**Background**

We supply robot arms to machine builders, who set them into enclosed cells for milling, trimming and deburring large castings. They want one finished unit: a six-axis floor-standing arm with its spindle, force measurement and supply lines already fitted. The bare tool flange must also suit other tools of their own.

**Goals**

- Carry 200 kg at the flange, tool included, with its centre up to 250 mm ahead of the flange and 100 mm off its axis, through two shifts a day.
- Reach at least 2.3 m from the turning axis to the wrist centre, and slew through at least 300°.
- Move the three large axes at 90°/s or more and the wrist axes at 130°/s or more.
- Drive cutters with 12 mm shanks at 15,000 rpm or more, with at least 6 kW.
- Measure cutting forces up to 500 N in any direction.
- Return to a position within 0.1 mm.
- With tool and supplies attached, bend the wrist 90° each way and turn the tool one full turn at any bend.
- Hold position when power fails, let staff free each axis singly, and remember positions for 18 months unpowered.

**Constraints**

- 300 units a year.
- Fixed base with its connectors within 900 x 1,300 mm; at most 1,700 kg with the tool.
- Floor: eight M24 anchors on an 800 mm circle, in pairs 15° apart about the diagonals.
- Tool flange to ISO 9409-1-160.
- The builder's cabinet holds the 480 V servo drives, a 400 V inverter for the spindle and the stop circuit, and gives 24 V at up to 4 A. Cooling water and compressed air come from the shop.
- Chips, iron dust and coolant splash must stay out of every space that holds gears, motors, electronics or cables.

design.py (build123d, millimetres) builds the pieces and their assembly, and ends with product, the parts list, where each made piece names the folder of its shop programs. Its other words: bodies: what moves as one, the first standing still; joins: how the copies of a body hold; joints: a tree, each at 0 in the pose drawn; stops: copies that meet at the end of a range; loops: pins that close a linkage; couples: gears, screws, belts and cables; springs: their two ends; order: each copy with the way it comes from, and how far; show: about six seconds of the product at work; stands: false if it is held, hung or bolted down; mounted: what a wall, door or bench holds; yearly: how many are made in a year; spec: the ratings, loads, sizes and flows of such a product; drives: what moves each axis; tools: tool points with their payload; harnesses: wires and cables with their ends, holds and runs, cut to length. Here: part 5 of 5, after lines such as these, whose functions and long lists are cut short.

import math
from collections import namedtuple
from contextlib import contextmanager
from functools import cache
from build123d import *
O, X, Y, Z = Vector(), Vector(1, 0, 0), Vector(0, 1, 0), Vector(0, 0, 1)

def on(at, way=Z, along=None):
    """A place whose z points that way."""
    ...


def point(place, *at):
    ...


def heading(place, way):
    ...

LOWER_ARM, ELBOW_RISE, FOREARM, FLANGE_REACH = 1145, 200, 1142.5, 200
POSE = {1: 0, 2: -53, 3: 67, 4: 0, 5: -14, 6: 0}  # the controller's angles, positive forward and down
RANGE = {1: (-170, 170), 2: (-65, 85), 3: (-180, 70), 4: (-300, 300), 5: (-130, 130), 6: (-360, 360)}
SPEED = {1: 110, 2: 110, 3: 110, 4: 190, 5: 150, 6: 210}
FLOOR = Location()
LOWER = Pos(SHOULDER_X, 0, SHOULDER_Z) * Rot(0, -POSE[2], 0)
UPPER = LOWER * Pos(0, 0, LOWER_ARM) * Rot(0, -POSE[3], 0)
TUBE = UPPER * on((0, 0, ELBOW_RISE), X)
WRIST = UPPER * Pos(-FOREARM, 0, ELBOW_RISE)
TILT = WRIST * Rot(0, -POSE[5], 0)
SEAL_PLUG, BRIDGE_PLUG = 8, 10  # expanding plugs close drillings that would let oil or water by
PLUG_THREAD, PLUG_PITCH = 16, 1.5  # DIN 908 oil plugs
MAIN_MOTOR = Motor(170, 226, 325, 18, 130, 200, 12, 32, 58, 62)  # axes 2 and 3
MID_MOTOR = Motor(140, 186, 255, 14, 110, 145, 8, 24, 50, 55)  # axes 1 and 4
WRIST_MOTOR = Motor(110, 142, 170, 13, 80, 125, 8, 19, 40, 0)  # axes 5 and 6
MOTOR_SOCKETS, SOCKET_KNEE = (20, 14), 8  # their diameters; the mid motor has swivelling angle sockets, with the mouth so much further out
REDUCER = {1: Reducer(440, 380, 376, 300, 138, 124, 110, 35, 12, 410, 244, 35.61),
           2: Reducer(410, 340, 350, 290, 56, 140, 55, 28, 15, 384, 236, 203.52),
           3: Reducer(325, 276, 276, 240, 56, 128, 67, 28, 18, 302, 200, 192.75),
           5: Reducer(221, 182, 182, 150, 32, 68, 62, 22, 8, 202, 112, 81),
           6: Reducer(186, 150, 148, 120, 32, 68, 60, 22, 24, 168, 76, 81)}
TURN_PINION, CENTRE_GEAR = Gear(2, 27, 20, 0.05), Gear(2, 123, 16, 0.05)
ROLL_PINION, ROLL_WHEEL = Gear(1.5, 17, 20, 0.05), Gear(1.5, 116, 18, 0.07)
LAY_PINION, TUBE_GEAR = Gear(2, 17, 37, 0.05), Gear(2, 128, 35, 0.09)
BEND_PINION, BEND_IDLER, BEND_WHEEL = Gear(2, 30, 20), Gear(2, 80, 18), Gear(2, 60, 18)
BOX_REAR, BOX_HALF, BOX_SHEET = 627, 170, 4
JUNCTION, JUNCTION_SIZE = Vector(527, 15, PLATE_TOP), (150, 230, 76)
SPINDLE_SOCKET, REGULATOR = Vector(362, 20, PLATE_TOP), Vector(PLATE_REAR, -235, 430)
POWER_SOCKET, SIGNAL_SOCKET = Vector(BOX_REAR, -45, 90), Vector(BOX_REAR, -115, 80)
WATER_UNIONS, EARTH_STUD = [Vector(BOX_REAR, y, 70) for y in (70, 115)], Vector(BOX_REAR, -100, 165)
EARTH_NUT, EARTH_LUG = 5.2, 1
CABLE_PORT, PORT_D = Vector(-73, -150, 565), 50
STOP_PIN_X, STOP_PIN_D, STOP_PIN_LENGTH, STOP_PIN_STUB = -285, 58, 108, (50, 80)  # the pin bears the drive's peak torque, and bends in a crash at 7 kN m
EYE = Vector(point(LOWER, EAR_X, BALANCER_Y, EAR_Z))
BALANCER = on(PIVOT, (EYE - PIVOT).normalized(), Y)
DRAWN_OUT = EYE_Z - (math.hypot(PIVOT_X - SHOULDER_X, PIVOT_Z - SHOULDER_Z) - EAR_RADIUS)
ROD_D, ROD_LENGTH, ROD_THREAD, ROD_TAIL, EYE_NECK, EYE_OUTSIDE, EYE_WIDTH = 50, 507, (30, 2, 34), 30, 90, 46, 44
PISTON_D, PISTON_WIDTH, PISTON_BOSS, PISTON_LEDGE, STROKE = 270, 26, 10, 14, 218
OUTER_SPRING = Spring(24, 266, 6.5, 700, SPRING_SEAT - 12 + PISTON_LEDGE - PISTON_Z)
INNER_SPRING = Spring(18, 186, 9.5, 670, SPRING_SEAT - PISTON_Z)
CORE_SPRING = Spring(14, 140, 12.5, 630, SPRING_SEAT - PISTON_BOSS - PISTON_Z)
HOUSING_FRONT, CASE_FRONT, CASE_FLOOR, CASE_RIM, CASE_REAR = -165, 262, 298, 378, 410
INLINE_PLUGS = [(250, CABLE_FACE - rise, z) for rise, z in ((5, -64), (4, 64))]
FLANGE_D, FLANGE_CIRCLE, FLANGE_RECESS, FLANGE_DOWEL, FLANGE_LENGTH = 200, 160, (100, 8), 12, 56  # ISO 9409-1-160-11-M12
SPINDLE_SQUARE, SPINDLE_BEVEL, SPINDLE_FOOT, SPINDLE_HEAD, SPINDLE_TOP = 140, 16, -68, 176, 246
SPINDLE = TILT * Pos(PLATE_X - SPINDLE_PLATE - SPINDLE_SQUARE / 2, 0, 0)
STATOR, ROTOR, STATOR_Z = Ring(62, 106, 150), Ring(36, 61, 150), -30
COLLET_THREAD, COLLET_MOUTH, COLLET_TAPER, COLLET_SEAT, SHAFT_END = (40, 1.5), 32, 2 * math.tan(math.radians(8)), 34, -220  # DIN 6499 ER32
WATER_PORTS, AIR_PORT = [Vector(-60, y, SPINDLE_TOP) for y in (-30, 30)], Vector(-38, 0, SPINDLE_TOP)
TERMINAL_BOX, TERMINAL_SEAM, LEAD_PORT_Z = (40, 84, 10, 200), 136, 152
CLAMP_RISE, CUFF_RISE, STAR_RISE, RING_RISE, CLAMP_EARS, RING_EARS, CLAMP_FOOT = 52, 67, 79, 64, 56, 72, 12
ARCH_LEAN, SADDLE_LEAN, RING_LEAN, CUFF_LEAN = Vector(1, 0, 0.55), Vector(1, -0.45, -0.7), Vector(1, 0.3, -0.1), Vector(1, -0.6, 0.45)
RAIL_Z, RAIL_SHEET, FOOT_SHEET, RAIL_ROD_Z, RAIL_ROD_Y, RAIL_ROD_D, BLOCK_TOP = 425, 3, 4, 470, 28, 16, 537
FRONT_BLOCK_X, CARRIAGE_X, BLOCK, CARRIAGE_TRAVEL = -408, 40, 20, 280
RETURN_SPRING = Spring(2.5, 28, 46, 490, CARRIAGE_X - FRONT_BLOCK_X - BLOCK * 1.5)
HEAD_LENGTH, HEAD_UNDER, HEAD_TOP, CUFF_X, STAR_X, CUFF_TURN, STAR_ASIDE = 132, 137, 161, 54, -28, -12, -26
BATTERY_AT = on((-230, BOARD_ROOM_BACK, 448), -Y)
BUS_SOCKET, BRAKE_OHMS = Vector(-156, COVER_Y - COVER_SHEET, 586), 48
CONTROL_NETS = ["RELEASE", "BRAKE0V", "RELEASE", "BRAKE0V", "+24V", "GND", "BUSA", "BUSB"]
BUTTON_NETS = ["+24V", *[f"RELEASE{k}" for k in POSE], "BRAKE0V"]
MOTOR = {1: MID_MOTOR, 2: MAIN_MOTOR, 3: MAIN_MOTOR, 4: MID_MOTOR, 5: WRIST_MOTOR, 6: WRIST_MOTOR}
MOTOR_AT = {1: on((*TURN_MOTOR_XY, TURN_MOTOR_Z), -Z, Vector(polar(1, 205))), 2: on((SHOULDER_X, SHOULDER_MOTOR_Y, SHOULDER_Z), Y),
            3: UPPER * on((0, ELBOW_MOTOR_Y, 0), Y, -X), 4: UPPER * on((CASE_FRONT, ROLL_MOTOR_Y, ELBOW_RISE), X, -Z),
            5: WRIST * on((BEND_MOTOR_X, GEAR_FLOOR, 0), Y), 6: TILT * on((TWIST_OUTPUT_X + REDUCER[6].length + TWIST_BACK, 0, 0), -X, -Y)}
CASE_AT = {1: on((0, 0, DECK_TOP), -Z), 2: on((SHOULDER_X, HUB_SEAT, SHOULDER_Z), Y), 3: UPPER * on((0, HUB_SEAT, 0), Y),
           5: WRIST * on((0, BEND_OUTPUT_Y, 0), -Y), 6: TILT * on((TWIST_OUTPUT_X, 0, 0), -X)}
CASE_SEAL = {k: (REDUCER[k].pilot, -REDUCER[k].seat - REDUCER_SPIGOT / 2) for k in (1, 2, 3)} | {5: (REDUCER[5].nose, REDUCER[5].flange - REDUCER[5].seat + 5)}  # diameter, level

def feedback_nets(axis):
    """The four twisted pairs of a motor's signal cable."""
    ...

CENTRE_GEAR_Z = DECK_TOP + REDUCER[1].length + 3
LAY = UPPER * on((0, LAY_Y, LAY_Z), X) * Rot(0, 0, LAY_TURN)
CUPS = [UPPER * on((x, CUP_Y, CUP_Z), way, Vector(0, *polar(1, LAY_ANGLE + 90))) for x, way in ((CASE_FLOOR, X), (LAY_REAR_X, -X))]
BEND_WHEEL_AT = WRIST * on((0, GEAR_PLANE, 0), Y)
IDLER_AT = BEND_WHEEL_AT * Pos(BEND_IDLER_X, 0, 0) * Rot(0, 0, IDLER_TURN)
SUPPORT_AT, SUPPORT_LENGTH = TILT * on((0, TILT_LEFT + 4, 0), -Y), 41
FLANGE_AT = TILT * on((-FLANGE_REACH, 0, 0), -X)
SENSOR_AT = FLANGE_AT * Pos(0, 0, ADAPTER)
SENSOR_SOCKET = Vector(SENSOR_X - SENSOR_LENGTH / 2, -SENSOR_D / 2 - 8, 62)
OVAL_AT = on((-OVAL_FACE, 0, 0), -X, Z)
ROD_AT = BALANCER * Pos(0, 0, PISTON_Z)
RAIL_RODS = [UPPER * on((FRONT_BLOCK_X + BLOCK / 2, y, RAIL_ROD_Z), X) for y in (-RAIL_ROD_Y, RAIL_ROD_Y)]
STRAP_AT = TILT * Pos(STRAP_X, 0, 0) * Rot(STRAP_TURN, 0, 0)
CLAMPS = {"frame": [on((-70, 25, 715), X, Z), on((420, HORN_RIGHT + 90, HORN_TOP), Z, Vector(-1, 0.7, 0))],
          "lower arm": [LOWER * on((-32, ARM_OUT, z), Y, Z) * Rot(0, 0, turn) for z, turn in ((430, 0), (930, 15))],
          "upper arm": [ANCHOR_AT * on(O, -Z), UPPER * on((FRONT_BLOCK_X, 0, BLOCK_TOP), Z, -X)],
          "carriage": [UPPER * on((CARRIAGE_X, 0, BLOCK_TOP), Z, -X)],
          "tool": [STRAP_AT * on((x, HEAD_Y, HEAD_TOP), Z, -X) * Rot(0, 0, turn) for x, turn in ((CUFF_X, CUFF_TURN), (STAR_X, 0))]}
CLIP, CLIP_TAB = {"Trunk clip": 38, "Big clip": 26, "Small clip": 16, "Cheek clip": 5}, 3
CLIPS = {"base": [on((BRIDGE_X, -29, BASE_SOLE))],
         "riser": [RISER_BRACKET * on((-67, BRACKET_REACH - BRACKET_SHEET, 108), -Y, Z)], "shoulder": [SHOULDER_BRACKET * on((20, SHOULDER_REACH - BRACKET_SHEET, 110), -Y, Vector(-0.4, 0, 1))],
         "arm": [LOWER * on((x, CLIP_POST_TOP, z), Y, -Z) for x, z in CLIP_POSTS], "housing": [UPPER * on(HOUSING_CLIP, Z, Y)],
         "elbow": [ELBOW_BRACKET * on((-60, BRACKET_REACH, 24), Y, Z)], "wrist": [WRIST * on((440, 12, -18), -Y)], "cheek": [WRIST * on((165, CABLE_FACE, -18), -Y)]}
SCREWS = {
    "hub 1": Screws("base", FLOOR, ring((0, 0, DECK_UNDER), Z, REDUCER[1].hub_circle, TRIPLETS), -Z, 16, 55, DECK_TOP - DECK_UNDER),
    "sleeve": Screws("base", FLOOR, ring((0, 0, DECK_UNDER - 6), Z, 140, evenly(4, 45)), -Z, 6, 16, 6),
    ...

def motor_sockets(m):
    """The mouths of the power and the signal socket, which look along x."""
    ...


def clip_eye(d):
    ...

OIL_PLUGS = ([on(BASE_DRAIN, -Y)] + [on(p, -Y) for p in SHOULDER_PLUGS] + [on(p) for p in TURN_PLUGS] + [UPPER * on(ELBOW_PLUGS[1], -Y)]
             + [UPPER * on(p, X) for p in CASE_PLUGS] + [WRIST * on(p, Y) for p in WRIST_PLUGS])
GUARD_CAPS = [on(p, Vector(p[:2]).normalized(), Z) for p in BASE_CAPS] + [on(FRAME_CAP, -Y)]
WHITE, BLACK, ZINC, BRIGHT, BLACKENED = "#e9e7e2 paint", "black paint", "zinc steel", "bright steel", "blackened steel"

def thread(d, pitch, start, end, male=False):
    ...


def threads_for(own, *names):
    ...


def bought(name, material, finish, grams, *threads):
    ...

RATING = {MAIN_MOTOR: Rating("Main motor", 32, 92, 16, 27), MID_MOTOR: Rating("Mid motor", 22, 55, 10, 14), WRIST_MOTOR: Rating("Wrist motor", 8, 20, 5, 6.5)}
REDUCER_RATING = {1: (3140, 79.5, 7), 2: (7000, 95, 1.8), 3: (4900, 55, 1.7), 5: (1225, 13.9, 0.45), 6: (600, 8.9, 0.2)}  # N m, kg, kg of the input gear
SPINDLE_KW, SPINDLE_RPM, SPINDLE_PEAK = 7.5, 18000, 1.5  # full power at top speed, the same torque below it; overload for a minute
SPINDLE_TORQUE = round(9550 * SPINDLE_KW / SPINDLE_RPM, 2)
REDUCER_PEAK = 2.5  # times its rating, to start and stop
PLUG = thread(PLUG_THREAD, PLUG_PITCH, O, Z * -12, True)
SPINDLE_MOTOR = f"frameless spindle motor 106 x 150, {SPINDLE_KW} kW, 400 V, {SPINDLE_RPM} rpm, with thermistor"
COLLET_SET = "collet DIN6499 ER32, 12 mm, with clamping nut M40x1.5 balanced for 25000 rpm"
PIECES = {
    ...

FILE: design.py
    "Shoulder damper": bought("polyurethane stop buffer 56 x 48 x 36", "rubber", "black rubber", 120),
    "Elbow damper": bought("polyurethane stop buffer 56 x 48 x 62", "rubber", "#d9d6cf plastic", 180),
    "Wrist damper": bought("polyurethane stop pad 110 x 36 x 6", "rubber", "black rubber", 28),
    "Arm pad": bought("polyurethane rubbing pad 76 x 36 x 16", "rubber", "black rubber", 60),
    "Grommet": bought("split sealing grommet for a 50 mm hole and six cables of 5 to 6 mm", "rubber EPDM", "black rubber", 40),
    "Board spacer": bought("spacer sleeve 3.2 x 6 x 8", "PA6", "white plastic", 1),
    "Battery": bought("lithium battery pack 7.2 V, 3.6 Ah, with protection and leads", "ABS", "blue plastic", 110),
    "Power socket": bought("heavy-duty panel socket size 24B with six 4-pole modules, 830 V 40 A", "aluminium", "grey paint", 380),
    "Spindle socket": bought("heavy-duty panel socket size 10B with hood, a 4-pole module 830 V 40 A and a signal module", "aluminium", "#c9c7c2 paint", 480),
    "Signal socket": bought("circular panel socket M23, 12 poles", "brass", "nickel", 60, thread(20, 1.5, O, Z * -12, True)),
    "Bus socket": bought("circular panel socket M17, 8 poles of 8 A, with leads", "brass", "nickel", 25, PLUG),
    "Water bulkhead": bought("push-in bulkhead union for 8 mm hose", "brass", "nickel", 35, PLUG),
    "Socket nut M20": bought("panel lock nut M20x1.5", "brass", "nickel", 6, thread(20, 1.5, O, Z * 4)),
    "Socket nut M16": bought("panel lock nut M16x1.5", "brass", "nickel", 4, thread(PLUG_THREAD, PLUG_PITCH, O, Z * 4)),
    "Hose fitting": bought("push-in fitting M12x1.5 for 8 mm hose", "brass", "nickel", 28, thread(12, 1.5, O, Z * -8, True)),
    "Junction box": bought("process box IP67 with force sensor amplifier and 24 V air valve", "aluminium", "#b9b7b0 paint", 1900),
    "Air regulator": bought("filter regulator G1/4 with gauge, 10 bar", "aluminium", "aluminium", 420, *threads_for(on(REGULATOR, X), "regulator")),
    "Force sensor": bought("six-axis force and torque sensor 2500 N, 400 N m, IP65", "stainless steel", "stainless steel", 7300, *threads_for(SENSOR_AT, "spindle plate")),
    "Spindle stator": bought(SPINDLE_MOTOR, "copper and laminated steel", "copper", 6200),
    "Spindle rotor": bought(SPINDLE_MOTOR, "laminated steel", BRIGHT, 2100),
    "Terminal box": bought("spindle terminal box with M23 and M12 sockets", "aluminium", "#34322e paint", 650),
    "Collet": bought(COLLET_SET, "spring steel", BRIGHT, 140),
    "Collet nut": bought(COLLET_SET, "alloy steel", BLACKENED, 150, thread(*COLLET_THREAD, Z * 10, Z * -4.6)),
    "Tail spring": bought("wave spring washer 48 x 54.5, 5 free, 150 N at 3", "spring steel", BLACKENED, 5),
    "Cap plug": bought(f"short expanding sealing plug for a {BRIDGE_PLUG} mm hole", "stainless steel", "stainless steel", 3),
    "Conduit clamp": bought("split conduit clamp, size 48", "PA6", "black plastic", 210),
    **{f"{name} ball clamp": bought(f"split conduit clamp with ball sleeve, size {size}", "PA6", "black plastic", 230) for name, size in (("Frame", 48), ("Arm", 36))},
    "Wrist ball clamp": bought("split conduit clamp with ball sleeve and trumpet, size 36", "PA6", "black plastic", 300),
    **{name: bought("split conduit slide ring, size 48", "PA6", "black plastic", 170) for name in ("Guide ring", "Carriage ring")},
    "Strain relief": bought("split clamp with cable star, size 48", "PA6", "black plastic", 300),
    **{name: bought(f"rubber-lined P-clip {d} mm, band 20 wide", "steel", ZINC, d) for name, d in CLIP.items()},
}
PIECES["Pull rod"]["threads"] = [thread(*ROD_THREAD[:2], Z * (ROD_LENGTH + 6), Z * (ROD_LENGTH + ROD_THREAD[2]), True)]
PIECES["Rod eye"]["threads"] = [thread(*ROD_THREAD[:2], Z * -EYE_NECK, Z * (ROD_THREAD[2] + 5 - EYE_NECK))]
PIECES["Spindle shaft"]["threads"] = [thread(*COLLET_THREAD, Z * SHAFT_END, Z * (SHAFT_END + 24), True)]


# ================================================================ bodies and joints
def first(*names):
    return [f"{name}-1" for name in names]


def copies(name, *numbers):
    return [f"{name}-{n}" for n in numbers]


def screws(*names):
    counts, found = {}, []
    for name, s in SCREWS.items():
        piece = f"{s.kind} M{s.m}x{s.length}"
        done = counts.get(piece, 0)
        counts[piece] = done + len(s.spots)
        found += copies(piece, *range(done + 1, counts[piece] + 1)) * (name in names)
    return found


def motor(axis, *parts):
    return [f"{RATING[MOTOR[axis]].name} {part}".strip() + ("-1" if axis in (1, 2, 5) else "-2") for part in parts]


def stator(axis):
    return motor(axis, "", "winding", "brake", "resolver")


def reducer_case(axis):
    return first(f"Reducer {axis} case") + copies(f"Reducer {axis} main bearing", 1, 2)


def bearing(name, n=1):
    return [f"{name} bearing inner-{n}", f"{name} bearing outer-{n}"]


BODIES = {
    "base": first("Base", "Reducer 1 hub"),
    "frame": (first("Frame", "Stop pin", "Sleeve seal", "Grommet", "Measuring board", "Brake board", "Battery", "Board gasket", "Board cover", "Button guard", "Button membrane",
                    "Rating plate", "Bus socket", "Riser bracket", "Shoulder bracket", "Horn plate")
              + reducer_case(1) + reducer_case(2) + stator(1) + stator(2) + motor(1, "lid", "lid gasket") + motor(2, "lid", "lid gasket")
              + copies("Shoulder damper", 1, 2) + copies("Board spacer", *range(1, 7)) + copies("Brake board spacer", *range(1, 7)) + copies("Socket nut M16", 3) + copies("Pivot pin", 1, 2)
              + first("Frame ball clamp", "Conduit clamp") + ["Trunk clip-2", "Big clip-1"] + copies("Oil plug", 2, 3, 4, 5) + ["Oil cap-1", "Guard cap-3"]),
    "balancer": first("Balancer barrel", "Rod guide", "Rod seal", "End plate", "End cap", "Outer spring", "Inner spring", "Core spring") + copies("Pivot bush", 1, 2) + copies("Rod bush", 1, 2),
    "rod": first("Pull rod", "Piston", "Piston nut", "Rod eye", "Eye bearing outer"),
    "lower arm": (first("Lower arm", "Reducer 2 hub", "Reducer 3 hub", "Eye bearing inner", "Eye shaft", "Eye spacer", "Arm pad")
                  + copies("Elbow damper", 1, 2) + copies("Conduit clamp", 2, 3) + copies("Big clip", 2, 3)),
    "upper arm": (first("Arm housing", "Gear case gasket", "Gear cover", "Elbow bracket", "Tube front seal", "Tube rear seal", "Tube front bearing outer", "Tube rear bearing outer",
                        "Retractor foot", "Retractor rail", "Anchor plate", "Front block", "Rear block", "Small clip", "Pinion bearing outer")
                  + reducer_case(3) + stator(3) + stator(4) + motor(3, "lid", "lid gasket") + motor(4, "lid", "lid gasket")
                  + copies("Lay bearing outer", 1, 2) + copies("Eccentric cup", 1, 2) + copies("Guide rod", 1, 2) + copies("Return spring", 1, 2) + ["Guide ring-1", "Arm ball clamp-1"]
                  + copies("Rail nut", 1, 2) + copies("Case dowel", 1, 2) + copies("Big clip", 4) + copies("Oil plug", 6, 7, 8) + copies("Oil cap", 2)),
    "carriage": first("Carriage", "Carriage ring"),
    "wrist": (first("Arm tube", "Tube grommet", "Oval gasket", "Oval cover", "Tube front bearing inner", "Tube rear bearing inner", "Tube shim", "Tube gear", "Tube nut", "Wrist housing", "Bend plate",
                    "Idler stud", "Idler bearing inner", "Idler washer", "Wrist gear gasket", "Wrist gear cover", "Cable cover gasket", "Cable cover", "Support bearing outer")
              + reducer_case(5) + stator(5) + ["Small clip-2", "Cheek clip-1"] + copies("Oil plug", 9, 10) + copies("Thread cap", 1, 2)
              + copies("Cheek plug", *range(1, 8)) + copies("Tube key", 1, 2) + copies("Wrist damper", 1, 2) + copies("Bend dowel", 1, 2)),
    "tilt": first("Tilt housing", "Reducer 5 hub", "Support sleeve", "Support bearing inner", "Motor cap gasket", "Motor cap") + reducer_case(6) + stator(6),
    "tool": (first("Tool flange", "Reducer 6 hub", "Flange dowel", "Sensor adapter", "Force sensor", "Spindle plate", "Spindle housing", "Spindle nose", "Spindle cap", "Spindle stator",
                   "Tail bearing outer", "Terminal box", "Strap nut", "Strap block", "Carrier tube", "Clamp head", "Strain relief") + copies("Wrist strap", 1, 2)
             + copies("Nose bearing outer", 1, 2) + copies("Hose fitting", 1, 2, 3)
             + first("Wrist ball clamp", "Lock cap", "Nose guard", "Tail spring") + copies("Water O-ring", 1, 2, 3, 4) + copies("Water plug", *range(1, 7))
             + copies("Cap plug", 1, 2) + copies("Tool dowel", *range(1, 6))),
    "spindle": first("Spindle shaft", "Spindle rotor", "Tail bearing inner", "Spindle lock nut", "Bearing spacer", "Collet", "Collet nut") + copies("Nose bearing inner", 1, 2),
    "centre gear": first("Reducer 1 input gear"), "lay shaft": first("Lay shaft", "Roll wheel") + copies("Lay bearing inner", 1, 2),
    "bend wheel": first("Reducer 5 input gear", "Bend wheel", "Bend key", "Bend washer"), "idler": first("Bend idler", "Idler bearing outer", "Idler circlip"),
}
PINION = {1: "Turn pinion-1", 2: "Reducer 2 input gear-1", 3: "Reducer 3 input gear-1", 4: "Roll pinion-1", 5: "Bend pinion-1", 6: "Reducer 6 input gear-1"}
BODIES |= {f"rotor {axis}": motor(axis, "rotor") + [pinion] for axis, pinion in PINION.items()}
BODIES["rotor 4"] += first("Pinion bearing inner")
for k in MOTOR:
    BODIES[SCREWS[f"motor {k}"].body] += motor(k, "O-ring") + first(f"Reducer {k} O-ring") * (k in CASE_SEAL)

# Lip seals and wrapped bushes come oversize, and sealing plugs are expanded by their ball; all are drawn at the size of their seats
PRESSED = ([(pinion, *motor(axis, "rotor")) for axis, pinion in PINION.items()] + [first(*pair) for pair in (
    ("Roll wheel", "Lay shaft"), ("Sleeve seal", "Frame"), ("Grommet", "Frame"), ("Tube grommet", "Arm tube"),
    ("Rod seal", "Rod guide"),
    ("Eye bearing outer", "Rod eye"), ("Tube front seal", "Arm housing"), ("Tube rear seal", "Gear cover"), ("Tube front bearing inner", "Arm tube"),
    ("Tube front bearing outer", "Arm housing"), ("Tube rear bearing outer", "Arm housing"), ("Tube gear", "Arm tube"), ("Idler bearing outer", "Bend idler"),
    ("Pinion bearing inner", "Roll pinion"), ("Pinion bearing outer", "Gear cover"), ("Support bearing inner", "Support sleeve"), ("Spindle stator", "Spindle housing"),
    ("Spindle rotor", "Spindle shaft"), ("Tail bearing inner", "Spindle shaft"))]
    + [(f"{name}-{n}", f"{seat}-1") for n in (1, 2) for name, seat in (("Pivot pin", "Frame"), ("Pivot bush", "Balancer barrel"), ("Lay bearing inner", "Lay shaft"),
                                                                      ("Nose bearing inner", "Spindle shaft"), ("Rod bush", "Rod guide"))]
    + [(f"Lay bearing outer-{n}", f"Eccentric cup-{n}") for n in (1, 2)] + [(plug, "Wrist housing-1") for plug in copies("Cheek plug", *range(1, 8))]
    + [(plug, "Spindle housing-1") for plug in copies("Water plug", *range(1, 7))] + [(plug, "Spindle cap-1") for plug in copies("Cap plug", 1, 2)])

LINKS = ["base", "frame", "lower arm", "upper arm", "wrist", "tilt", "tool"]
AXES = {1: (FLOOR, Z), 2: (LOWER, -Y), 3: (UPPER, -Y), 4: (WRIST, -X), 5: (TILT, -Y), 6: (FLANGE_AT, Z)}
RATIO = {1: REDUCER[1].ratio * CENTRE_GEAR.teeth / TURN_PINION.teeth, 2: REDUCER[2].ratio, 3: REDUCER[3].ratio,
         4: TUBE_GEAR.teeth / LAY_PINION.teeth * ROLL_WHEEL.teeth / ROLL_PINION.teeth, 5: REDUCER[5].ratio * BEND_WHEEL.teeth / BEND_PINION.teeth, 6: REDUCER[6].ratio}
EFFICIENCY = 0.9
GEAR_RATING = {4: 1000} | {axis: torque for axis, (torque, *_) in REDUCER_RATING.items()}  # N m


def joint(name, parent, place, way, kind="hinge", moves=None, **more):
    return {"name": name, "type": kind, "on": parent, "moves": moves or name, "at": point(place, O), "axis": heading(place, way), **more}


def reduction(follows, axis, ratio):
    return {"follows": follows, "drive": f"axis {axis}", "ratio": ratio, "between": first(f"Reducer {axis} input gear", f"Reducer {axis} hub"), "unit": True}


def gearing(follows, drive, small, large, *between):
    return {"follows": follows, "drive": drive, "ratio": -large.teeth / small.teeth, "between": first(*between)}


JOINTS = [
    *[joint(f"axis {k}", LINKS[k - 1], *AXES[k], moves=LINKS[k], range=[end - POSE[k] for end in RANGE[k]]) for k in AXES],
    joint("balancer", "frame", BALANCER, X, range=[-3, 35]),
    joint("rod", "balancer", BALANCER, Z, "slide", range=[-round(DRAWN_OUT + 1), round(STROKE - DRAWN_OUT)]),
    joint("carriage", "upper arm", UPPER * Pos(CARRIAGE_X, RAIL_ROD_Y, RAIL_ROD_Z), -X, "slide", range=[0, CARRIAGE_TRAVEL]),
    joint("spindle", "tool", SPINDLE, -Z),
    joint("centre gear", "frame", Pos(0, 0, CENTRE_GEAR_Z), Z), joint("lay shaft", "upper arm", LAY * Pos(0, 0, CASE_FLOOR), -Z),
    joint("bend wheel", "wrist", BEND_WHEEL_AT, -Z), joint("idler", "wrist", IDLER_AT, -Z),
    *[joint(f"rotor {k}", SCREWS[f"motor {k}"].body, MOTOR_AT[k], -Z) for k in AXES],
]
COUPLES = [
    reduction("centre gear", 1, REDUCER[1].ratio), gearing("rotor 1", "centre gear", TURN_PINION, CENTRE_GEAR, "Turn pinion", "Reducer 1 input gear"),
    reduction("rotor 2", 2, REDUCER[2].ratio), reduction("rotor 3", 3, -REDUCER[3].ratio),
    gearing("lay shaft", "axis 4", LAY_PINION, TUBE_GEAR, "Lay shaft", "Tube gear"), gearing("rotor 4", "lay shaft", ROLL_PINION, ROLL_WHEEL, "Roll pinion", "Roll wheel"),
    reduction("bend wheel", 5, REDUCER[5].ratio), gearing("idler", "bend wheel", BEND_IDLER, BEND_WHEEL, "Bend idler", "Bend wheel"),
    gearing("rotor 5", "idler", BEND_PINION, BEND_IDLER, "Bend pinion", "Bend idler"),
    reduction("rotor 6", 6, -REDUCER[6].ratio),
]
SPRINGS = ([{"copy": f"{name} spring-1", "from": ["rod", point(ROD_AT, 0, 0, z)], "to": ["balancer", point(ROD_AT, 0, 0, z + s.fitted)]}
            for name, s, z in (("Outer", OUTER_SPRING, -PISTON_LEDGE), ("Inner", INNER_SPRING, 0), ("Core", CORE_SPRING, PISTON_BOSS))]
           + [{"copy": f"Return spring-{n}", "from": ["upper arm", point(at, O)], "to": ["carriage", point(at, 0, 0, RETURN_SPRING.fitted)]} for n, at in enumerate(RAIL_RODS, 1)])


# ================================================================ order of assembly
def put(what, place=None, way=Z, travel=60):
    step = {"put": what if isinstance(what, list) else [what if what[0] == "@" else f"{what}-1"]}
    return step | ({"from": heading(place, way), "travel": travel} if place else {})


def steer(what, place, *moves):
    """What leaves its seat by several straight moves."""
    return {"put": what, "path": [[round(Vector(move).length * v, 3) for v in heading(place, move)] for move in moves]}


def drive(*names):
    return [put(screws(name), SCREWS[name].place, SCREWS[name].way, SCREWS[name].length + 4) for name in names]


def fit(what, name, travel=60):
    """A piece that comes the way its screws do, and the screws."""
    return [put(what, SCREWS[name].place, SCREWS[name].way, travel), *drive(name)]


def group(name, *steps):
    return {"group": name, "steps": list(steps)}


def fit_reducer(axis, name):
    unit = reducer_case(axis) + first(f"Reducer {axis} hub") + first(f"Reducer {axis} input gear") * (axis in (1, 5))
    return [group(f"reducer {axis}", put(unit), put(f"Reducer {axis} O-ring", CASE_AT[axis], -SCREWS[name].way, 100)), *fit(f"@reducer {axis}", name, 200)]


def fit_motor(axis):
    way_in = steer(["@motor 4"], UPPER, X * -100, Y * -30, X * -38, Y * -200) if axis == 4 else put(f"@motor {axis}", MOTOR_AT[axis], -Z, 240)
    return [group(f"motor {axis}", put(stator(axis) + motor(axis, "rotor")), put(motor(axis, "O-ring"), MOTOR_AT[axis]), put([PINION[axis]], MOTOR_AT[axis])),
            way_in, *drive(f"motor {axis}"), *([put(motor(axis, "lid gasket"), MOTOR_AT[axis], -Z), *fit(motor(axis, "lid"), f"lid {axis}")] if axis < 5 else [])]


TURNTABLE = [
    put("Base"),
    group("frame", put("Frame"), put("Stop pin", FLOOR, -Z), steer(screws("stop pin"), FLOOR, Z * 55, X * -STOP_PIN_X, Z * 600), put("Sleeve seal", FLOOR, -Z, 130),
          put(copies("Oil plug", 4, 5), FLOOR, Z, 650), put(copies("Oil plug", 2, 3) + ["Oil cap-1", "Guard cap-3"], FLOOR, -Y), *fit_reducer(1, "case 1")),
    put("@frame", FLOOR, Z, 200), *drive("hub 1"), group("sleeve", put("Cable sleeve"), put("Sleeve O-ring", FLOOR, Z, 200)), *fit("@sleeve", "sleeve", 400),
    group("bridge", put("Cable bridge"), *fit("Trunk clip", "base clip")), *fit("@bridge", "bridge"),
    steer(copies("Floor bolt", 1, 2, 3, 4), FLOOR, Z * 130, Y * 400), steer(copies("Floor bolt", 5, 6, 7, 8), FLOOR, Z * 130, Y * -400),
    put(copies("Lifting eye", 1, 2, 3, 4), FLOOR), put("Oil plug", OIL_PLUGS[0]), put("Guard cap", GUARD_CAPS[0]), put(copies("Guard cap", 2), GUARD_CAPS[1]),
    steer(first("Grommet"), FLOOR, X * 25, Z * 500), group("riser", put("Riser bracket"), *fit(copies("Trunk clip", 2), "riser clip")),
    *[steer(what, FLOOR, Z * 30, X * 75, Z * 600) for what in (["@riser"], screws("riser bracket"))], *fit("Frame ball clamp", "riser clamp"), *fit_motor(1),
    group("shoulder bracket", put("Shoulder bracket"), *fit("Big clip", "shoulder clip")), *fit("@shoulder bracket", "shoulder bracket"),
    group("dress plate", put("Dress plate"), *fit("Spindle socket", "spindle socket"), *fit("Junction box", "junction box"), put("Air regulator", FLOOR, X), *drive("regulator")),
    put("Box hood", FLOOR, X, 100), put("@dress plate", FLOOR, X, 350), *drive("dress plate"),
]
SHOULDER = [
    *fit_reducer(2, "case 2"), *fit("Shoulder damper", "rear damper"), *fit(copies("Shoulder damper", 2), "front damper"),
    *fit("Lower arm", "hub 2", 400), *fit("Arm pad", "arm pad"), *fit(copies("Big clip", 2, 3), "arm clips", 100), *fit_motor(2),
    *fit("Elbow damper", "front elbow damper"), *fit(copies("Elbow damper", 2), "rear elbow damper"),
    group("guide", put("Rod guide"), *[put(copies("Rod bush", n), BALANCER, Z, 120) for n in (1, 2)], put("Rod seal", BALANCER)),
    group("rod", put("Pull rod"), put("Piston", BALANCER, -Z, 80), put("Piston nut", BALANCER, -Z)),
    group("eye", put("Rod eye"), put(bearing("Eye"), FLOOR, Y)),
    group("balancer", put("Balancer barrel"), put("Pivot bush", FLOOR, -Y), put(copies("Pivot bush", 2), FLOOR, Y), *fit("@guide", "guide", 130),
          put(first("Outer spring", "Inner spring", "Core spring"), BALANCER, -Z, 520), put("@rod", BALANCER, -Z, 720), put("@eye", BALANCER),
          *fit("End plate", "end plate"), *fit("End cap", "end cap"), put("Eye spacer", FLOOR, -Y)),
    put("@balancer", BALANCER, -Z, 800), *fit("Pivot pin", "left pivot", 70), *fit(copies("Pivot pin", 2), "right pivot", 70), *fit("Eye shaft", "eye shaft", 120),
]
ELBOW = [
    group("tube", put("Arm tube"), put("Tube front seal", TUBE, Z, 600), put(bearing("Tube front"), TUBE, Z, 600)),
    group("lay shaft", put("Lay shaft"), put("Roll wheel", LAY), put("Lay bearing inner", LAY, -Z), put(copies("Lay bearing inner", 2), LAY)),
    *[group(f"cup {n}", put(copies("Eccentric cup", n)), put(copies("Lay bearing outer", n), at)) for n, at in enumerate(CUPS, 1)],
    group("gear cover", put("Gear cover"), put(first("Tube rear seal") + copies("Oil plug", 7, 8), TUBE), *fit("@cup 2", "rear cup")),
    group("elbow bracket", put("Elbow bracket"), *fit("Small clip", "elbow clip")),
    group("upper arm", put("Arm housing"), *fit_reducer(3, "case 3"),
          put("@tube", TUBE, -Z, 600), put(bearing("Tube rear"), TUBE, Z, 170), *fit("@cup 1", "front cup", 150),
          put("Tube shim", TUBE, Z, 140), *[steer(copies("Tube key", n), TUBE, way * 14, Z * 130) for n, way in ((1, X), (2, -X))],
          put("Tube gear", TUBE, Z, 140), put("Tube nut", TUBE, Z, 100), put("@lay shaft", TUBE, Z, 150), *fit_motor(4),
          put(bearing("Pinion"), TUBE), put(copies("Case dowel", 1, 2), TUBE), put("Gear case gasket", TUBE),
          *fit("@gear cover", "gear cover"), *fit("@elbow bracket", "elbow bracket"), *fit(copies("Big clip", 4), "housing clip"),
          put("Tube grommet", TUBE), put(copies("Oil plug", 6) + copies("Oil cap", 2), FLOOR, -Y)),
    put("@upper arm", FLOOR, -Y, 300), *drive("hub 3"), *fit_motor(3),
]
HAND = [
    group("twist drive", put(reducer_case(6) + first("Reducer 6 hub")), *fit_motor(6)),
    group("tilt", put("Tilt housing"), *fit("@twist drive", "case 6", 220), put("Motor cap gasket", TILT, X), *fit("Motor cap", "motor cap"), *fit("Tool flange", "hub 6")),
    group("idler", put("Bend idler"), put(bearing("Idler"), IDLER_AT), put("Idler circlip", IDLER_AT), put("Idler stud", IDLER_AT, -Z)),
    group("support", put("Support sleeve"), put(bearing("Support"), SUPPORT_AT, -Z)),
    group("bend drive", put("Bend plate"), *fit_motor(5)),
    group("wrist", put("Wrist housing"), put(copies("Cheek plug", 1, 2, 3, 4), WRIST, Y, 20), put(copies("Cheek plug", 5, 6, 7), WRIST, -Y, 20),
          *fit("Wrist damper", "upper wrist damper"), *fit(copies("Wrist damper", 2), "lower wrist damper"),
          put("@tilt", TILT, -X, 300), *fit_reducer(5, "case 5"), *drive("hub 5"), *fit("@support", "support"),
          put(copies("Bend dowel", 1, 2), BEND_WHEEL_AT), *fit("@bend drive", "bend plate", 200), put("Bend key", BEND_WHEEL_AT), put("Bend wheel", BEND_WHEEL_AT), *fit("Bend washer", "bend wheel"),
          put("@idler", IDLER_AT), *fit("Idler washer", "idler"),
          put("Wrist gear gasket", IDLER_AT), *fit("Wrist gear cover", "wrist gear cover"), put(copies("Oil plug", 9, 10), IDLER_AT),
          *fit(copies("Small clip", 2), "wrist clip", 170), *fit("Cheek clip", "cheek clip")),
    put("@wrist", TUBE, -Z), *[steer([screw], TUBE, Z * 44, (p.X, p.Y, 0)) for screw, p in zip(screws("wrist"), SCREWS["wrist"].spots)],
]
ELECTRICS = [
    put(copies("Board spacer", *range(1, 7)), FLOOR, -Y, 200), *fit("Measuring board", "measuring board", 200), *fit("Battery", "battery", 200),
    group("board cover", put("Board cover"), put("Button membrane", FLOOR, -Y), *fit("Button guard", "button guard"), put("Bus socket", FLOOR, -Y), put(copies("Socket nut M16", 3), FLOOR, Y),
          *fit("Rating plate", "rating plate"), put(copies("Brake board spacer", *range(1, 7)), FLOOR, Y), *fit("Brake board", "brake board")),
    group("panel", put("Connector panel"), *fit("Power socket", "power socket"), put(first("Signal socket") + copies("Water bulkhead", 1, 2), FLOOR, X),
          put(first("Socket nut M20") + copies("Socket nut M16", 1, 2), FLOOR, -X), *drive("earth"), *[put(copies("Earth nut", n), FLOOR, -X) for n in (1, 2)]),
    put("@panel", FLOOR, X, 200), *drive("panel left", "panel right"),
    put("Board gasket", FLOOR, -Y), *fit("@board cover", "board cover"),
    put("Cable cover gasket", FLOOR, -Y), *fit("Cable cover", "cable cover"), put(copies("Thread cap", 1, 2), FLOOR, -Y), put("Oval gasket", TUBE * OVAL_AT), *fit("Oval cover", "oval cover"),
]

TOOL = [
    group("cartridge", put("Spindle shaft"), put(bearing("Nose"), SPINDLE, Z, 400), put("Bearing spacer", SPINDLE, Z, 400), put("Spindle nose", SPINDLE, Z, 400),
          put(bearing("Nose", 2), SPINDLE, Z, 300), put("Spindle lock nut", SPINDLE, Z, 300), put("Spindle rotor", SPINDLE, Z, 240), put(bearing("Tail"), SPINDLE)),
    group("spindle cap", put("Spindle cap"), put(copies("Cap plug", 1, 2), SPINDLE, X)),
    group("spindle", put("Spindle housing"), put(copies("Water plug", 1, 2, 3, 4), SPINDLE, -Z), put(copies("Water plug", 5, 6), SPINDLE, Y),
          put("Spindle stator", SPINDLE, Z, 220), *drive("stator"), *fit("Terminal box", "terminal box"), *fit("@cartridge", "nose", 280),
          put(copies("Water O-ring", 1, 2, 3, 4) + first("Tail spring"), SPINDLE), *fit("@spindle cap", "spindle cap"), put(copies("Hose fitting", 1, 2, 3), SPINDLE),
          *fit("Nose guard", "nose guard"), put(first("Collet", "Collet nut"), SPINDLE, -Z), put("Lock cap", SPINDLE, Y),
          put(copies("Tool dowel", 4, 5), SPINDLE, X), *fit("Spindle plate", "spindle")),
    group("strap", put("Strap block"), *fit("Wrist strap", "near tab"), *fit(copies("Wrist strap", 2), "far tab"),
          put("Carrier tube", STRAP_AT, -Y, 100), *drive("strap block"), put("Clamp head", STRAP_AT, -Y, 150), *drive("clamp head")),
    put("@strap", FLANGE_AT, Z, 100), *drive("strap"), put("Strap nut", STRAP_AT, Y, 20),
    put("Flange dowel", FLANGE_AT), *fit("Sensor adapter", "adapter"), put("Tool dowel", FLANGE_AT), *fit("Force sensor", "sensor"),
    put(copies("Tool dowel", 2, 3), FLANGE_AT), *fit("@spindle", "spindle plate"),
]
DRESS_PACK = [
    group("retractor", put("Retractor rail"), put("Front block", UPPER, Z, 110), *drive("front block"), put("Retractor foot", UPPER, -Z), *drive("rail"),
          put(copies("Rail nut", 1, 2), UPPER, -Z),
          put(copies("Guide rod", 1, 2), UPPER, Z, 80), *drive("rod fronts"), put(copies("Return spring", 1, 2), UPPER, X, 730), put("Carriage", UPPER, X, 310),
          put("Rear block", UPPER, X, 270), *drive("rear block", "rod rears"), *fit("Anchor plate", "anchor plate"), *fit("Arm ball clamp", "anchor clamp")),
    put("@retractor", UPPER), *drive("retractor left", "retractor right"),
    *fit("Horn plate", "horn plate"), *fit("Conduit clamp", "horn clamp"), *fit(copies("Conduit clamp", 2, 3), "arm clamps"),
    *fit("Carriage ring", "carriage clamp"), *fit("Guide ring", "front ring"), *fit(first("Wrist ball clamp", "Strain relief"), "wrist clamps"),
]


# ================================================================ wiring
def end(piece, by, place, at, out, **more):
    return {"on": piece, "by": by, "at": point(place, at), "out": heading(place, out), **{k: heading(place, v) if isinstance(v, Vector) else v for k, v in more.items()}}


def hold(place, at, along, by=None):
    return {"at": point(place, at), "along": heading(place, along), **({"by": by} if by else {})}


def clip(by, name, k=0):
    return hold(CLIPS[name][k], clip_eye(CLIP[by.split("-")[0]]), X, by)


def clamp(by, name, k=0, lean=X, rise=CLAMP_RISE, aside=0):
    return hold(CLAMPS[name][k], (0, aside, rise), lean, by)


def led(place, *spots):
    return [point(place, p) for p in spots]


def cable(kind, start, stop, cores, first_pin=1):
    return {"kind": kind, "from": start, "to": stop, "cores": [[net, str(first_pin + k), str(1 + k), colour, amps] for k, (net, colour, amps) in enumerate(cores)]}


def phases(name, amps):
    return [(f"U{name}", "brown", amps), (f"V{name}", "black", amps), (f"W{name}", "grey", amps), ("PE", "green-yellow", 0)]


def signals(nets, brake_amps=0.5):
    """Cores with their colours to DIN 47100. With all buttons pressed, +24V feeds six brakes and the board."""
    colours = "white brown green yellow grey pink blue red".split()
    return [(net, colour, 3.1 if net == "+24V" else brake_amps if net.startswith(("BRAKE", "RELEASE")) else 0.1) for net, colour in zip(nets, colours)]


def covered(cover, *via, **more):
    return {"via": list(via), "cover": cover, **more}


def motor_ends(axis):
    m, out = MOTOR[axis], {1: Z, 4: -Z}.get(axis, X)
    return {f"{name}{axis}": end(*motor(axis, ""), by, MOTOR_AT[axis], p + (X * SOCKET_KNEE + out * d / 2) * (m == MID_MOTOR), out, row=out.cross(Y))
            for name, by, p, d in zip(("power", "signal"), MOTOR_PLUGS[m], motor_sockets(m), MOTOR_SOCKETS)}


def inline_ends(out, mates=None):
    """The plugs on motor 6's own leads, which lie on the wrist's cheek under the cable cover."""
    return {name: end("Wrist housing-1", by, WRIST, p, out, row=Z, **({"mates": f"{mates}.{name}"} if mates else {}))
            for name, by, p in zip(("power6", "signal6"), MOTOR_PLUGS[WRIST_MOTOR], INLINE_PLUGS)}


COPPER = {MAIN_MOTOR: 4, MID_MOTOR: 2.5, WRIST_MOTOR: 0.75}  # mm2
THERMISTOR = ["PTC1", "PTC2"]
MOTOR_PLUGS = {MAIN_MOTOR: ("M23 4", "M12 8"), MID_MOTOR: ("M12 power 4", "M12 8"), WRIST_MOTOR: ("Mini-Fit 2x2", "Micro-Fit 2x4")}
TERMINALS = [Vector(-(SPINDLE_SQUARE + TERMINAL_BOX[0]) / 2, y, TERMINAL_BOX[3]) for y in (14, -20)]
MOTOR_RUNS = [
    covered("ties", "drives", 310, *led(FLOOR, (450, -70, 115)), "base"), ["drives", 170, "earth"], ["control", 325, *led(FLOOR, (450, -115, 90)), "base"],
    # Through axis 1 the lines lie loose side by side, in a half turn under the base that winds and unwinds: 1 m of free length for 170 degrees each way
    ["base", 1000, *led(FLOOR, (210, 40, 45), (100, 180, 50), (-50, 190, 55), (-70, 70, 70), (-10, 5, 150), (0, 0, 240)), "riser"],
    ["riser", 136, "fork"], ["riser", 285, *led(FLOOR, (4, -40, 560), (12, -85, 525), (20, -130, 510)), "power1"],
    ["riser", 515, *led(FLOOR, (0, -45, 590), (-15, -130, 700), (-75, -245, 778)), "power2"],
    ["riser", 680, *led(FLOOR, (-4, -55, 550), (-5, -130, 500), (22, -182, 438), (74, -208, 446), (68, -258, 488), (0, -272, 527)), "bus"],
    covered("ties", "port", 260, *led(FLOOR, (-20, -105, 572), (-45, -20, 570)), "fork"),
    ["riser", 270, *led(FLOOR, (-6, -32, 562), (-4, -72, 535), (6, -112, 522)), "signal1"],
    ["port", 370, *led(FLOOR, (-15, -165, 615), (-50, -215, 700), (-120, -265, 758)), "signal2"],
    *[["port", length, f"board{k}"] for k, length in zip(AXES, (120, 150, 195, 145, 175, 215))],
    covered("braid", "fork", 455, *led(FLOOR, (-68, 175, 505), (-80, 270, 425), (-130, 330, 420)), "shoulder", 375, *led(FLOOR, (-265, 336, 630), (-300, 305, 750)), "foot",
            1030, "head", 855, *led(UPPER, (20, 315, 50), (10, 315, 190), (-60, 210, 320), (-92, 90, 352)), "housing"),
    ["housing", 160, "side"],
    ["side", 380, *led(UPPER, (-185, -215, 150), (-215, -243, 65)), "power3"], ["side", 350, *led(UPPER, (-165, -225, 150), (-185, -256, 60)), "signal3"],
    ["side", 270, *led(UPPER, (-115, -195, 190), (-80, -205, 122)), "power4"], ["side", 260, *led(UPPER, (-105, -178, 190), (-72, -180, 122)), "signal4"],
    covered("ties", "side", 830, *led(UPPER, (-129, -215, 198), (-101, -280, 115), (18, -325, 40), (144, -300, 16), (293, -235, 45)), "elbow"),
    covered("braid", "elbow", 1430, *led(UPPER, (500, -150, 110), (500, -60, 170), (400, -5, 197), (0, 0, ELBOW_RISE), (-500, 0, ELBOW_RISE)), "wrist"),
    ["wrist", 150, "power5"], ["wrist", 155, "signal5"],
    *[["wrist", 265, *led(WRIST, (375, -45, z / 3), (315, -130, z)), name] for name, z in (("power6", -48), ("signal6", 48))],
]
DRESS_RUNS = [
    ["inverter", 250, *led(FLOOR, (375, 20, 150), (405, 10, 80)), "base"], ["box", 300, "base"], ["valve", 330, "base"],
    ["feed", 360, *led(FLOOR, (470, 95, 100)), "base"], ["return", 375, *led(FLOOR, (470, 115, 75)), "base"],
    covered("braid", "riser", 235, "arch"),
    covered("conduit 48", "arch", 955, *led(FLOOR, (-30, 25, 795), (50, 25, 825), (160, 35, 815), (290, 80, 800), (400, 170, 800), (480, 300, 820), (490, 440, 850)), "horn"),
    covered("conduit 48", "horn", 1300, *led(FLOOR, (240, 548, 850), (60, 548, 795), (-130, 570, 750), (-290, 550, 745), (-330, 450, 810), (-190, 395, 915)), "shin", 504, "knee"),
    covered("conduit 36", "knee", 1260, *led(UPPER, (-40, 395, -20), (100, 450, 30), (170, 570, 70), (80, 650, 40), (-60, 570, -40), (-150, 410, -70), (-200, 250, 20),
                                             (-210, 165, 180)), "saddle"),
    # From its anchor the conduit runs back in a bight and slides forward through both rings. As it winds round the forearm it draws the bight in;
    # the last of the bight takes the carriage along, and the springs push it out again.
    covered("conduit 36", "saddle", 3380, *led(UPPER, (-80, 140, 410), (50, 155, 350), (155, 190, 190), (285, 200, 140), (350, 145, 330), (305, 65, 490), (190, 15, 590),
                                               (40, 0, 600), (-200, 15, 590), (-410, 0, 600), (-560, -80, 520), (-665, -195, 435), (-775, -330, 350), (-905, -460, 280),
                                               (-1040, -570, 235), (-1140, -640, 230), (-1180, -645, 255), (-1180, -580, 300), (-1155, -320, 370)), "cuff"),
    ["cuff", 90, "star"],
    covered("ties", "star", 180, "neck", 342, *led(TILT, (-388, -100, 405), (-439, -50, 490)), "crown"),
    ["crown", 335, *led(TILT, (-553, 14, 483), (-555, 14, 400), (-490, 14, 320)), "spindle"],
    ["neck", 315, *led(TILT, (-385, -115, 340), (-442, -60, 345), (-478, -20, 300)), "thermistor"],
    ["star", 245, *led(TILT, (-245, -205, 238), (-266, -160, 185)), "sensor"],
    ["crown", 335, *led(TILT, (-545, -30, 470), (-520, -30, 390), (-440, -30, 325)), "water1"],
    ["crown", 320, *led(TILT, (-530, -8, 465), (-485, 0, 390), (-410, 0, 325)), "air"],
    ["crown", 365, *led(TILT, (-570, -5, 455), (-518, 30, 375), (-440, 30, 320)), "water2"],
]
MAIN_HARNESS = {
    "name": "Main harness", "after": "Battery-1",
    "ends": {"drives": end("Power socket-1", "heavy-duty 24", FLOOR, POWER_SOCKET - X * BOX_SHEET, -X, row=Z, amps=40, fitted_in_place=True),
             "control": end("Signal socket-1", "M23 12", FLOOR, SIGNAL_SOCKET - X * 12, -X),
             "bus": end("Bus socket-1", "M17 8", FLOOR, BUS_SOCKET - Y * 10, -Y, exit=Vector(1, 0, -0.4), after="@board cover", amps=8),
             **{f"board{k}": {"board": "Measuring board-1", "ref": f"J{k}", "keyed": "by lead length and an axis label"} for k in AXES},
             **{name: plug for k in range(1, 6) for name, plug in motor_ends(k).items()}, **inline_ends(X),
             "inverter": end("Spindle socket-1", "ferrule", FLOOR, SPINDLE_SOCKET - Z * 2, -Z, pitch=1.5),
             "box": end("Junction box-1", "M12 8", FLOOR, JUNCTION - Y * 7, -Z), "sensor": end("Force sensor-1", "M12 8", TILT, SENSOR_SOCKET, Z),
             "spindle": end("Terminal box-1", "M23 6", SPINDLE, TERMINALS[0], Z), "thermistor": end("Terminal box-1", "M12 4", SPINDLE, TERMINALS[1], Z),
             "valve": end("Junction box-1", "fitting", FLOOR, JUNCTION + Y * 9, -Z),
             **{name: end(f"Water bulkhead-{k + 1}", "fitting", FLOOR, WATER_UNIONS[k] - X * 12, -X) for k, name in enumerate(("feed", "return"))},
             **{name: end(f"Hose fitting-{k}", "fitting", SPINDLE, p + Z * 20, Z) for k, (name, p) in enumerate(zip(("water1", "water2", "air"), (*WATER_PORTS, AIR_PORT)), 1)},
             "earth": end("Earth nut-1", "ring M6", FLOOR, EARTH_STUD - X * (BOX_SHEET + EARTH_NUT), Y, row=-X)},
    "holds": {"base": clip("Trunk clip-1", "base"), "riser": clip("Trunk clip-2", "riser"), "shoulder": clip("Big clip-1", "shoulder"),
              "foot": clip("Big clip-2", "arm"), "head": clip("Big clip-3", "arm", 1), "housing": clip("Big clip-4", "housing"),
              "elbow": clip("Small clip-1", "elbow"), "wrist": clip("Small clip-2", "wrist"),
              "fork": hold(FLOOR, (-55, 80, 565), Y), "port": hold(FLOOR, CABLE_PORT + X * 10, X), "side": hold(UPPER, (-110, -140, 290), (-0.2, -0.7, -0.7)),
              "arch": clamp("Frame ball clamp-1", "frame", lean=ARCH_LEAN), "horn": clamp("Conduit clamp-1", "frame", 1), "shin": clamp("Conduit clamp-2", "lower arm"),
              "knee": clamp("Conduit clamp-3", "lower arm", 1), "saddle": clamp("Arm ball clamp-1", "upper arm", lean=SADDLE_LEAN),
              "cuff": clamp("Wrist ball clamp-1", "tool", lean=CUFF_LEAN, rise=CUFF_RISE), "star": clamp("Strain relief-1", "tool", 1, rise=STAR_RISE, aside=STAR_ASIDE),
              "neck": hold(TILT, (-320, -165, 292), (-0.7, 0.5, 0.6)), "crown": hold(TILT, (-497, -14, 515), (-1, 0.5, 0.1))},
    "runs": MOTOR_RUNS + DRESS_RUNS,
    "cables": [cable("8x0.5 twisted-pair screened robot cable", "control", "bus", signals(CONTROL_NETS, 1.5)),
               *[cable(f"4x{COPPER[m]} robot cable 600 V", "drives", f"power{k}", phases(k, RATING[m].amps), 4 * k - 3) for k, m in MOTOR.items()],
               *[cable("8x0.14 twisted-pair screened robot cable", f"board{k}", f"signal{k}", signals(feedback_nets(k))) for k in AXES],
               cable("green 4x4 screened robot cable 600 V", "inverter", "spindle", phases("S", 14)),
               cable("2x0.5 screened robot cable", "inverter", "thermistor", signals(THERMISTOR), 5),
               cable("8x0.14 screened robot cable", "box", "sensor", signals(["+12V", "AGND", "FX", "FY", "FZ", "TX", "TY", "TZ"])),
               *[{"kind": "blue PU hose", "d": 8, "from": start, "to": stop} for start, stop in (("valve", "air"), ("feed", "water1"), ("water2", "return"))]],
    "wires": [["PE", "drives.8", "earth.1", "4 mm2 green-yellow"]],
}
BOARD_LEADS = [
    {"name": "Control lead", "after": "Battery-1",
     "ends": {"socket": end("Bus socket-1", "lead", FLOOR, BUS_SOCKET + Y * 12, Y, pitch=1.5), "board": {"board": "Measuring board-1", "ref": "J7"}},
     "runs": [{"via": ["socket", 215, *led(FLOOR, (-175, -195, 596), (-240, -170, 590)), "board"], "cover": "twisted"}],
     "wires": [[net, f"socket.{k}", f"board.{k}", f"AWG20 {colour}", amps] for k, (net, colour, amps) in enumerate(signals(CONTROL_NETS, 1.5), 1)]},
    {"name": "Button lead", "after": "Battery-1",
     "ends": {"buttons": {"board": "Brake board-1", "ref": "J1"}, "board": {"board": "Measuring board-1", "ref": "J8"}},
     "runs": [{"via": ["buttons", 195, *led(FLOOR, (-195, -180, 445), (-250, -150, 470)), "board"], "cover": "sleeve"}],
     "wires": [[net, f"buttons.{k}", f"board.{k}", f"AWG20 {colour}", amps] for k, (net, colour, amps) in enumerate(signals(BUTTON_NETS), 1)]},
    {"name": "Battery lead", "after": "Battery-1",
     "ends": {"pack": end("Battery-1", "lead", BATTERY_AT, (-35, 0, 14), -X), "board": {"board": "Measuring board-1", "ref": "J9"}},
     "runs": [["pack", 115, *led(FLOOR, (-292, -115, 465), (-282, -130, 498)), "board"]],
     "wires": [["BATTERY", "pack.1", "board.1", "AWG24 red", 0.05], ["GND", "pack.2", "board.2", "AWG24 black", 0.05]]},
]
# Motor 6 is ordered with loose, fine-stranded leads, gripped in its case. They are drawn through the support sleeve and take the twist of axis 5.
WRIST_LEAD = {
    "name": "Motor 6 lead", "after": "Battery-1",
    "ends": {"motor": end(*motor(6, ""), "lead", MOTOR_AT[6], (WRIST_MOTOR.square / 2, 0, -WRIST_MOTOR.length / 2), X, row=Y, pitch=1.5), **inline_ends(-X, MAIN_HARNESS["name"])},
    "holds": {"cheek": clip("Cheek clip-1", "cheek")},
    "runs": [["motor", 260, *led(WRIST, (0, -100, 0), (8, -135, 0), (60, -160, 0)), "cheek"], ["cheek", 105, "power6"], ["cheek", 115, "signal6"]],
    "wires": [[net, f"motor.{k}", f"power6.{k}", f"0.75 mm2 {colour} flex PTFE 600 V", amps] for k, (net, colour, amps) in enumerate(phases(6, RATING[WRIST_MOTOR].amps), 1)]
             + [[net, f"motor.{k + 4}", f"signal6.{k}", f"AWG26 {colour} flex PTFE", amps] for k, (net, colour, amps) in enumerate(signals(feedback_nets(6)), 1)],
}
STATOR_LEAD = {
    "name": "Stator lead", "after": "Terminal box-1",
    "ends": {"winding": end("Spindle stator-1", "lead", SPINDLE, (-35, 0, STATOR_Z + STATOR.width), Z, row=Y, pitch=3),
             "box": end("Terminal box-1", "ferrule", SPINDLE, (-SPINDLE_SQUARE / 2, 0, LEAD_PORT_Z), X, row=Y, pitch=3)},
    "runs": [["winding", 50, "box"]],
    "wires": [[net, f"winding.{k}", f"box.{k}", f"2.5 mm2 {colour} PTFE 600 V", amps] for k, (net, colour, amps) in enumerate(phases("S", 14), 1)]
             + [[net, f"winding.{k}", f"box.{k}", "AWG24 white PTFE 600 V", 0.01] for k, net in enumerate(THERMISTOR, 5)],
}
AIR_LINE = {
    "name": "Air line",
    "ends": {"valve": end("Junction box-1", "fitting", on(JUNCTION), (28, -JUNCTION_SIZE[1] / 2 - 20, 30), -Y),
             "regulator": end("Air regulator-1", "fitting", on(REGULATOR, X), (-26, -14, 20), -X)},
    "runs": [["valve", 335, *led(FLOOR, (570, -190, 270), (622, -285, 330), (660, -305, 390)), "regulator"]],
    "cables": [{"kind": "grey PU hose", "d": 8, "from": "regulator", "to": "valve"}],
}


def pose(*angles):
    return {f"axis {k}": angle - POSE[k] for k, angle in zip(AXES, angles)}


product = {
    "name": "Six-axis machining robot with wrist spindle",
    "yearly": 300,
    "pieces": PIECES,
    "bodies": {body: members + screws(*[name for name, s in SCREWS.items() if s.body == body]) for body, members in BODIES.items()},
    "joins": [[*pair, "press"] for pair in PRESSED],
    # The conduit follows the wrist through the whole ranges of axes 4, 5 and 6. The tool itself meets the forearm at 124 degrees of axis 5,
    # and the strap's block at 104 on its own side; axis 6 turns fully while axis 5 is within 60 degrees.
    "joints": JOINTS,
    "couples": COUPLES,
    "loops": [{"between": ["rod", "lower arm"], "at": point(FLOOR, EYE), "axis": [0, 1, 0]}],
    "stops": [{"joint": "carriage", "at": 0, "between": first("Carriage", "Rear block")},
              {"joint": "carriage", "at": CARRIAGE_TRAVEL, "between": ["Carriage-1", screws("rail")[0]]}],
    "springs": SPRINGS,
    # Each rating is the lesser of motor and gearing. The balancer takes 4.1 kN m off axis 2 at 45 degrees and 6.8 at 85. The payload includes the spindle.
    "drives": [{"joint": f"axis {k}", "by": motor(k, "", "rotor"), "rated": round(min(RATING[m].torque * RATIO[k] * EFFICIENCY, GEAR_RATING[k])),
                "peak": round(min(RATING[m].peak * RATIO[k] * EFFICIENCY, REDUCER_PEAK * GEAR_RATING[k])),
                "speed": SPEED[k], "brake": True} for k, m in MOTOR.items()]
              + [{"joint": "spindle", "by": first("Spindle stator", "Spindle rotor"), "rated": SPINDLE_TORQUE, "peak": round(SPINDLE_PEAK * SPINDLE_TORQUE, 2), "speed": SPINDLE_RPM * 6}],
    "tools": [{"on": "Tool flange-1", "at": point(FLANGE_AT, O), "payload_kg": 200}],
    # The controller's cabinet is left out; its floor cables end at the sockets of the base.
    # Motor power, 480 V: six servo drives -> power socket -> one cable each; axes 2, 3: 16 A; axes 1, 4: 10 A; axes 5, 6: 5 A
    # +24V, fused at 4 A in the cabinet: supply -> signal socket -> bus socket -> measuring board (3.3 V, 0.2 A) and release buttons; battery 7.2 V, 0.2 mA when off
    # In a power cut a 24 V battery plugs into the signal socket instead: it feeds +24V, GND and BRAKE0V, never RELEASE, which would free all axes at once
    # Resolvers: measuring board J1 to J6 -> twisted pairs in one screened cable each; the angles go to the drives on RS-485 every 0.1 ms
    # Brakes, 24 V, 6 x 0.5 A: brake contactor -> RELEASE -> a diode each, or singly a button's transistor -> a 0.75 A fuse each -> the resolver's cable
    # Stop circuit: the two channels of emergency stop, gate and enabling switch drop the motor and brake contactors in the cabinet
    # Spindle, 400 V, 14 A, sensorless, with thermistor: inverter -> spindle socket -> dress pack
    # Cooling water, 3 l/min: chiller -> union in the base -> blue hose -> four drillings round the stator -> blue hose -> second union
    # Sealing air, 1 bar: shop supply -> regulator -> valve in the process box -> blue hose -> motor room -> nose
    # Force sensor, 12 V: amplifier in the process box -> dress pack; the box's own floor cable enters at its second gland
    # Earth: a core to each motor and to the stud on the panel; it leaves the socket's earth screw, named as pin 8
    "harnesses": [MAIN_HARNESS, *BOARD_LEADS, WRIST_LEAD, STATOR_LEAD, AIR_LINE],
    "order": TURNTABLE + SHOULDER + ELBOW + HAND + TOOL + DRESS_PACK + ELECTRICS,
    "show": [{"move": pose(-35, 5, 20, 0, -25, 0), "seconds": 1.3},
             {"move": pose(-35, 25, 25, 0, -50, 0) | {"spindle": 1440}, "seconds": 0.8},
             {"move": pose(30, 25, 25, 0, -50, 0) | {"spindle": 5040}, "seconds": 1.6, "steady": True},
             {"move": pose(30, 32, 8, 30, -50, -20) | {"spindle": 6840}, "seconds": 0.9},
             {"move": pose(-10, 32, 8, -30, -50, 20) | {"spindle": 9000}, "seconds": 1.1},
             {"move": pose(*POSE.values()), "seconds": 1.3}],
    "stands": False,
    "mounted": first("Base") + copies("Floor bolt", *range(1, 9)),
    # 1,250 kg of robot; 65 kg of sensor and spindle and 50 kg of dress pack are estimates
    "spec": {"grams": 1365000, "mates": [["Tool flange-1", f"PCD {FLANGE_CIRCLE}"]],
             "flows": [{"of": "water", "bar": 4, "in": point(SPINDLE, WATER_PORTS[0]), "out": point(SPINDLE, WATER_PORTS[1]), "bore": 5}]},
}
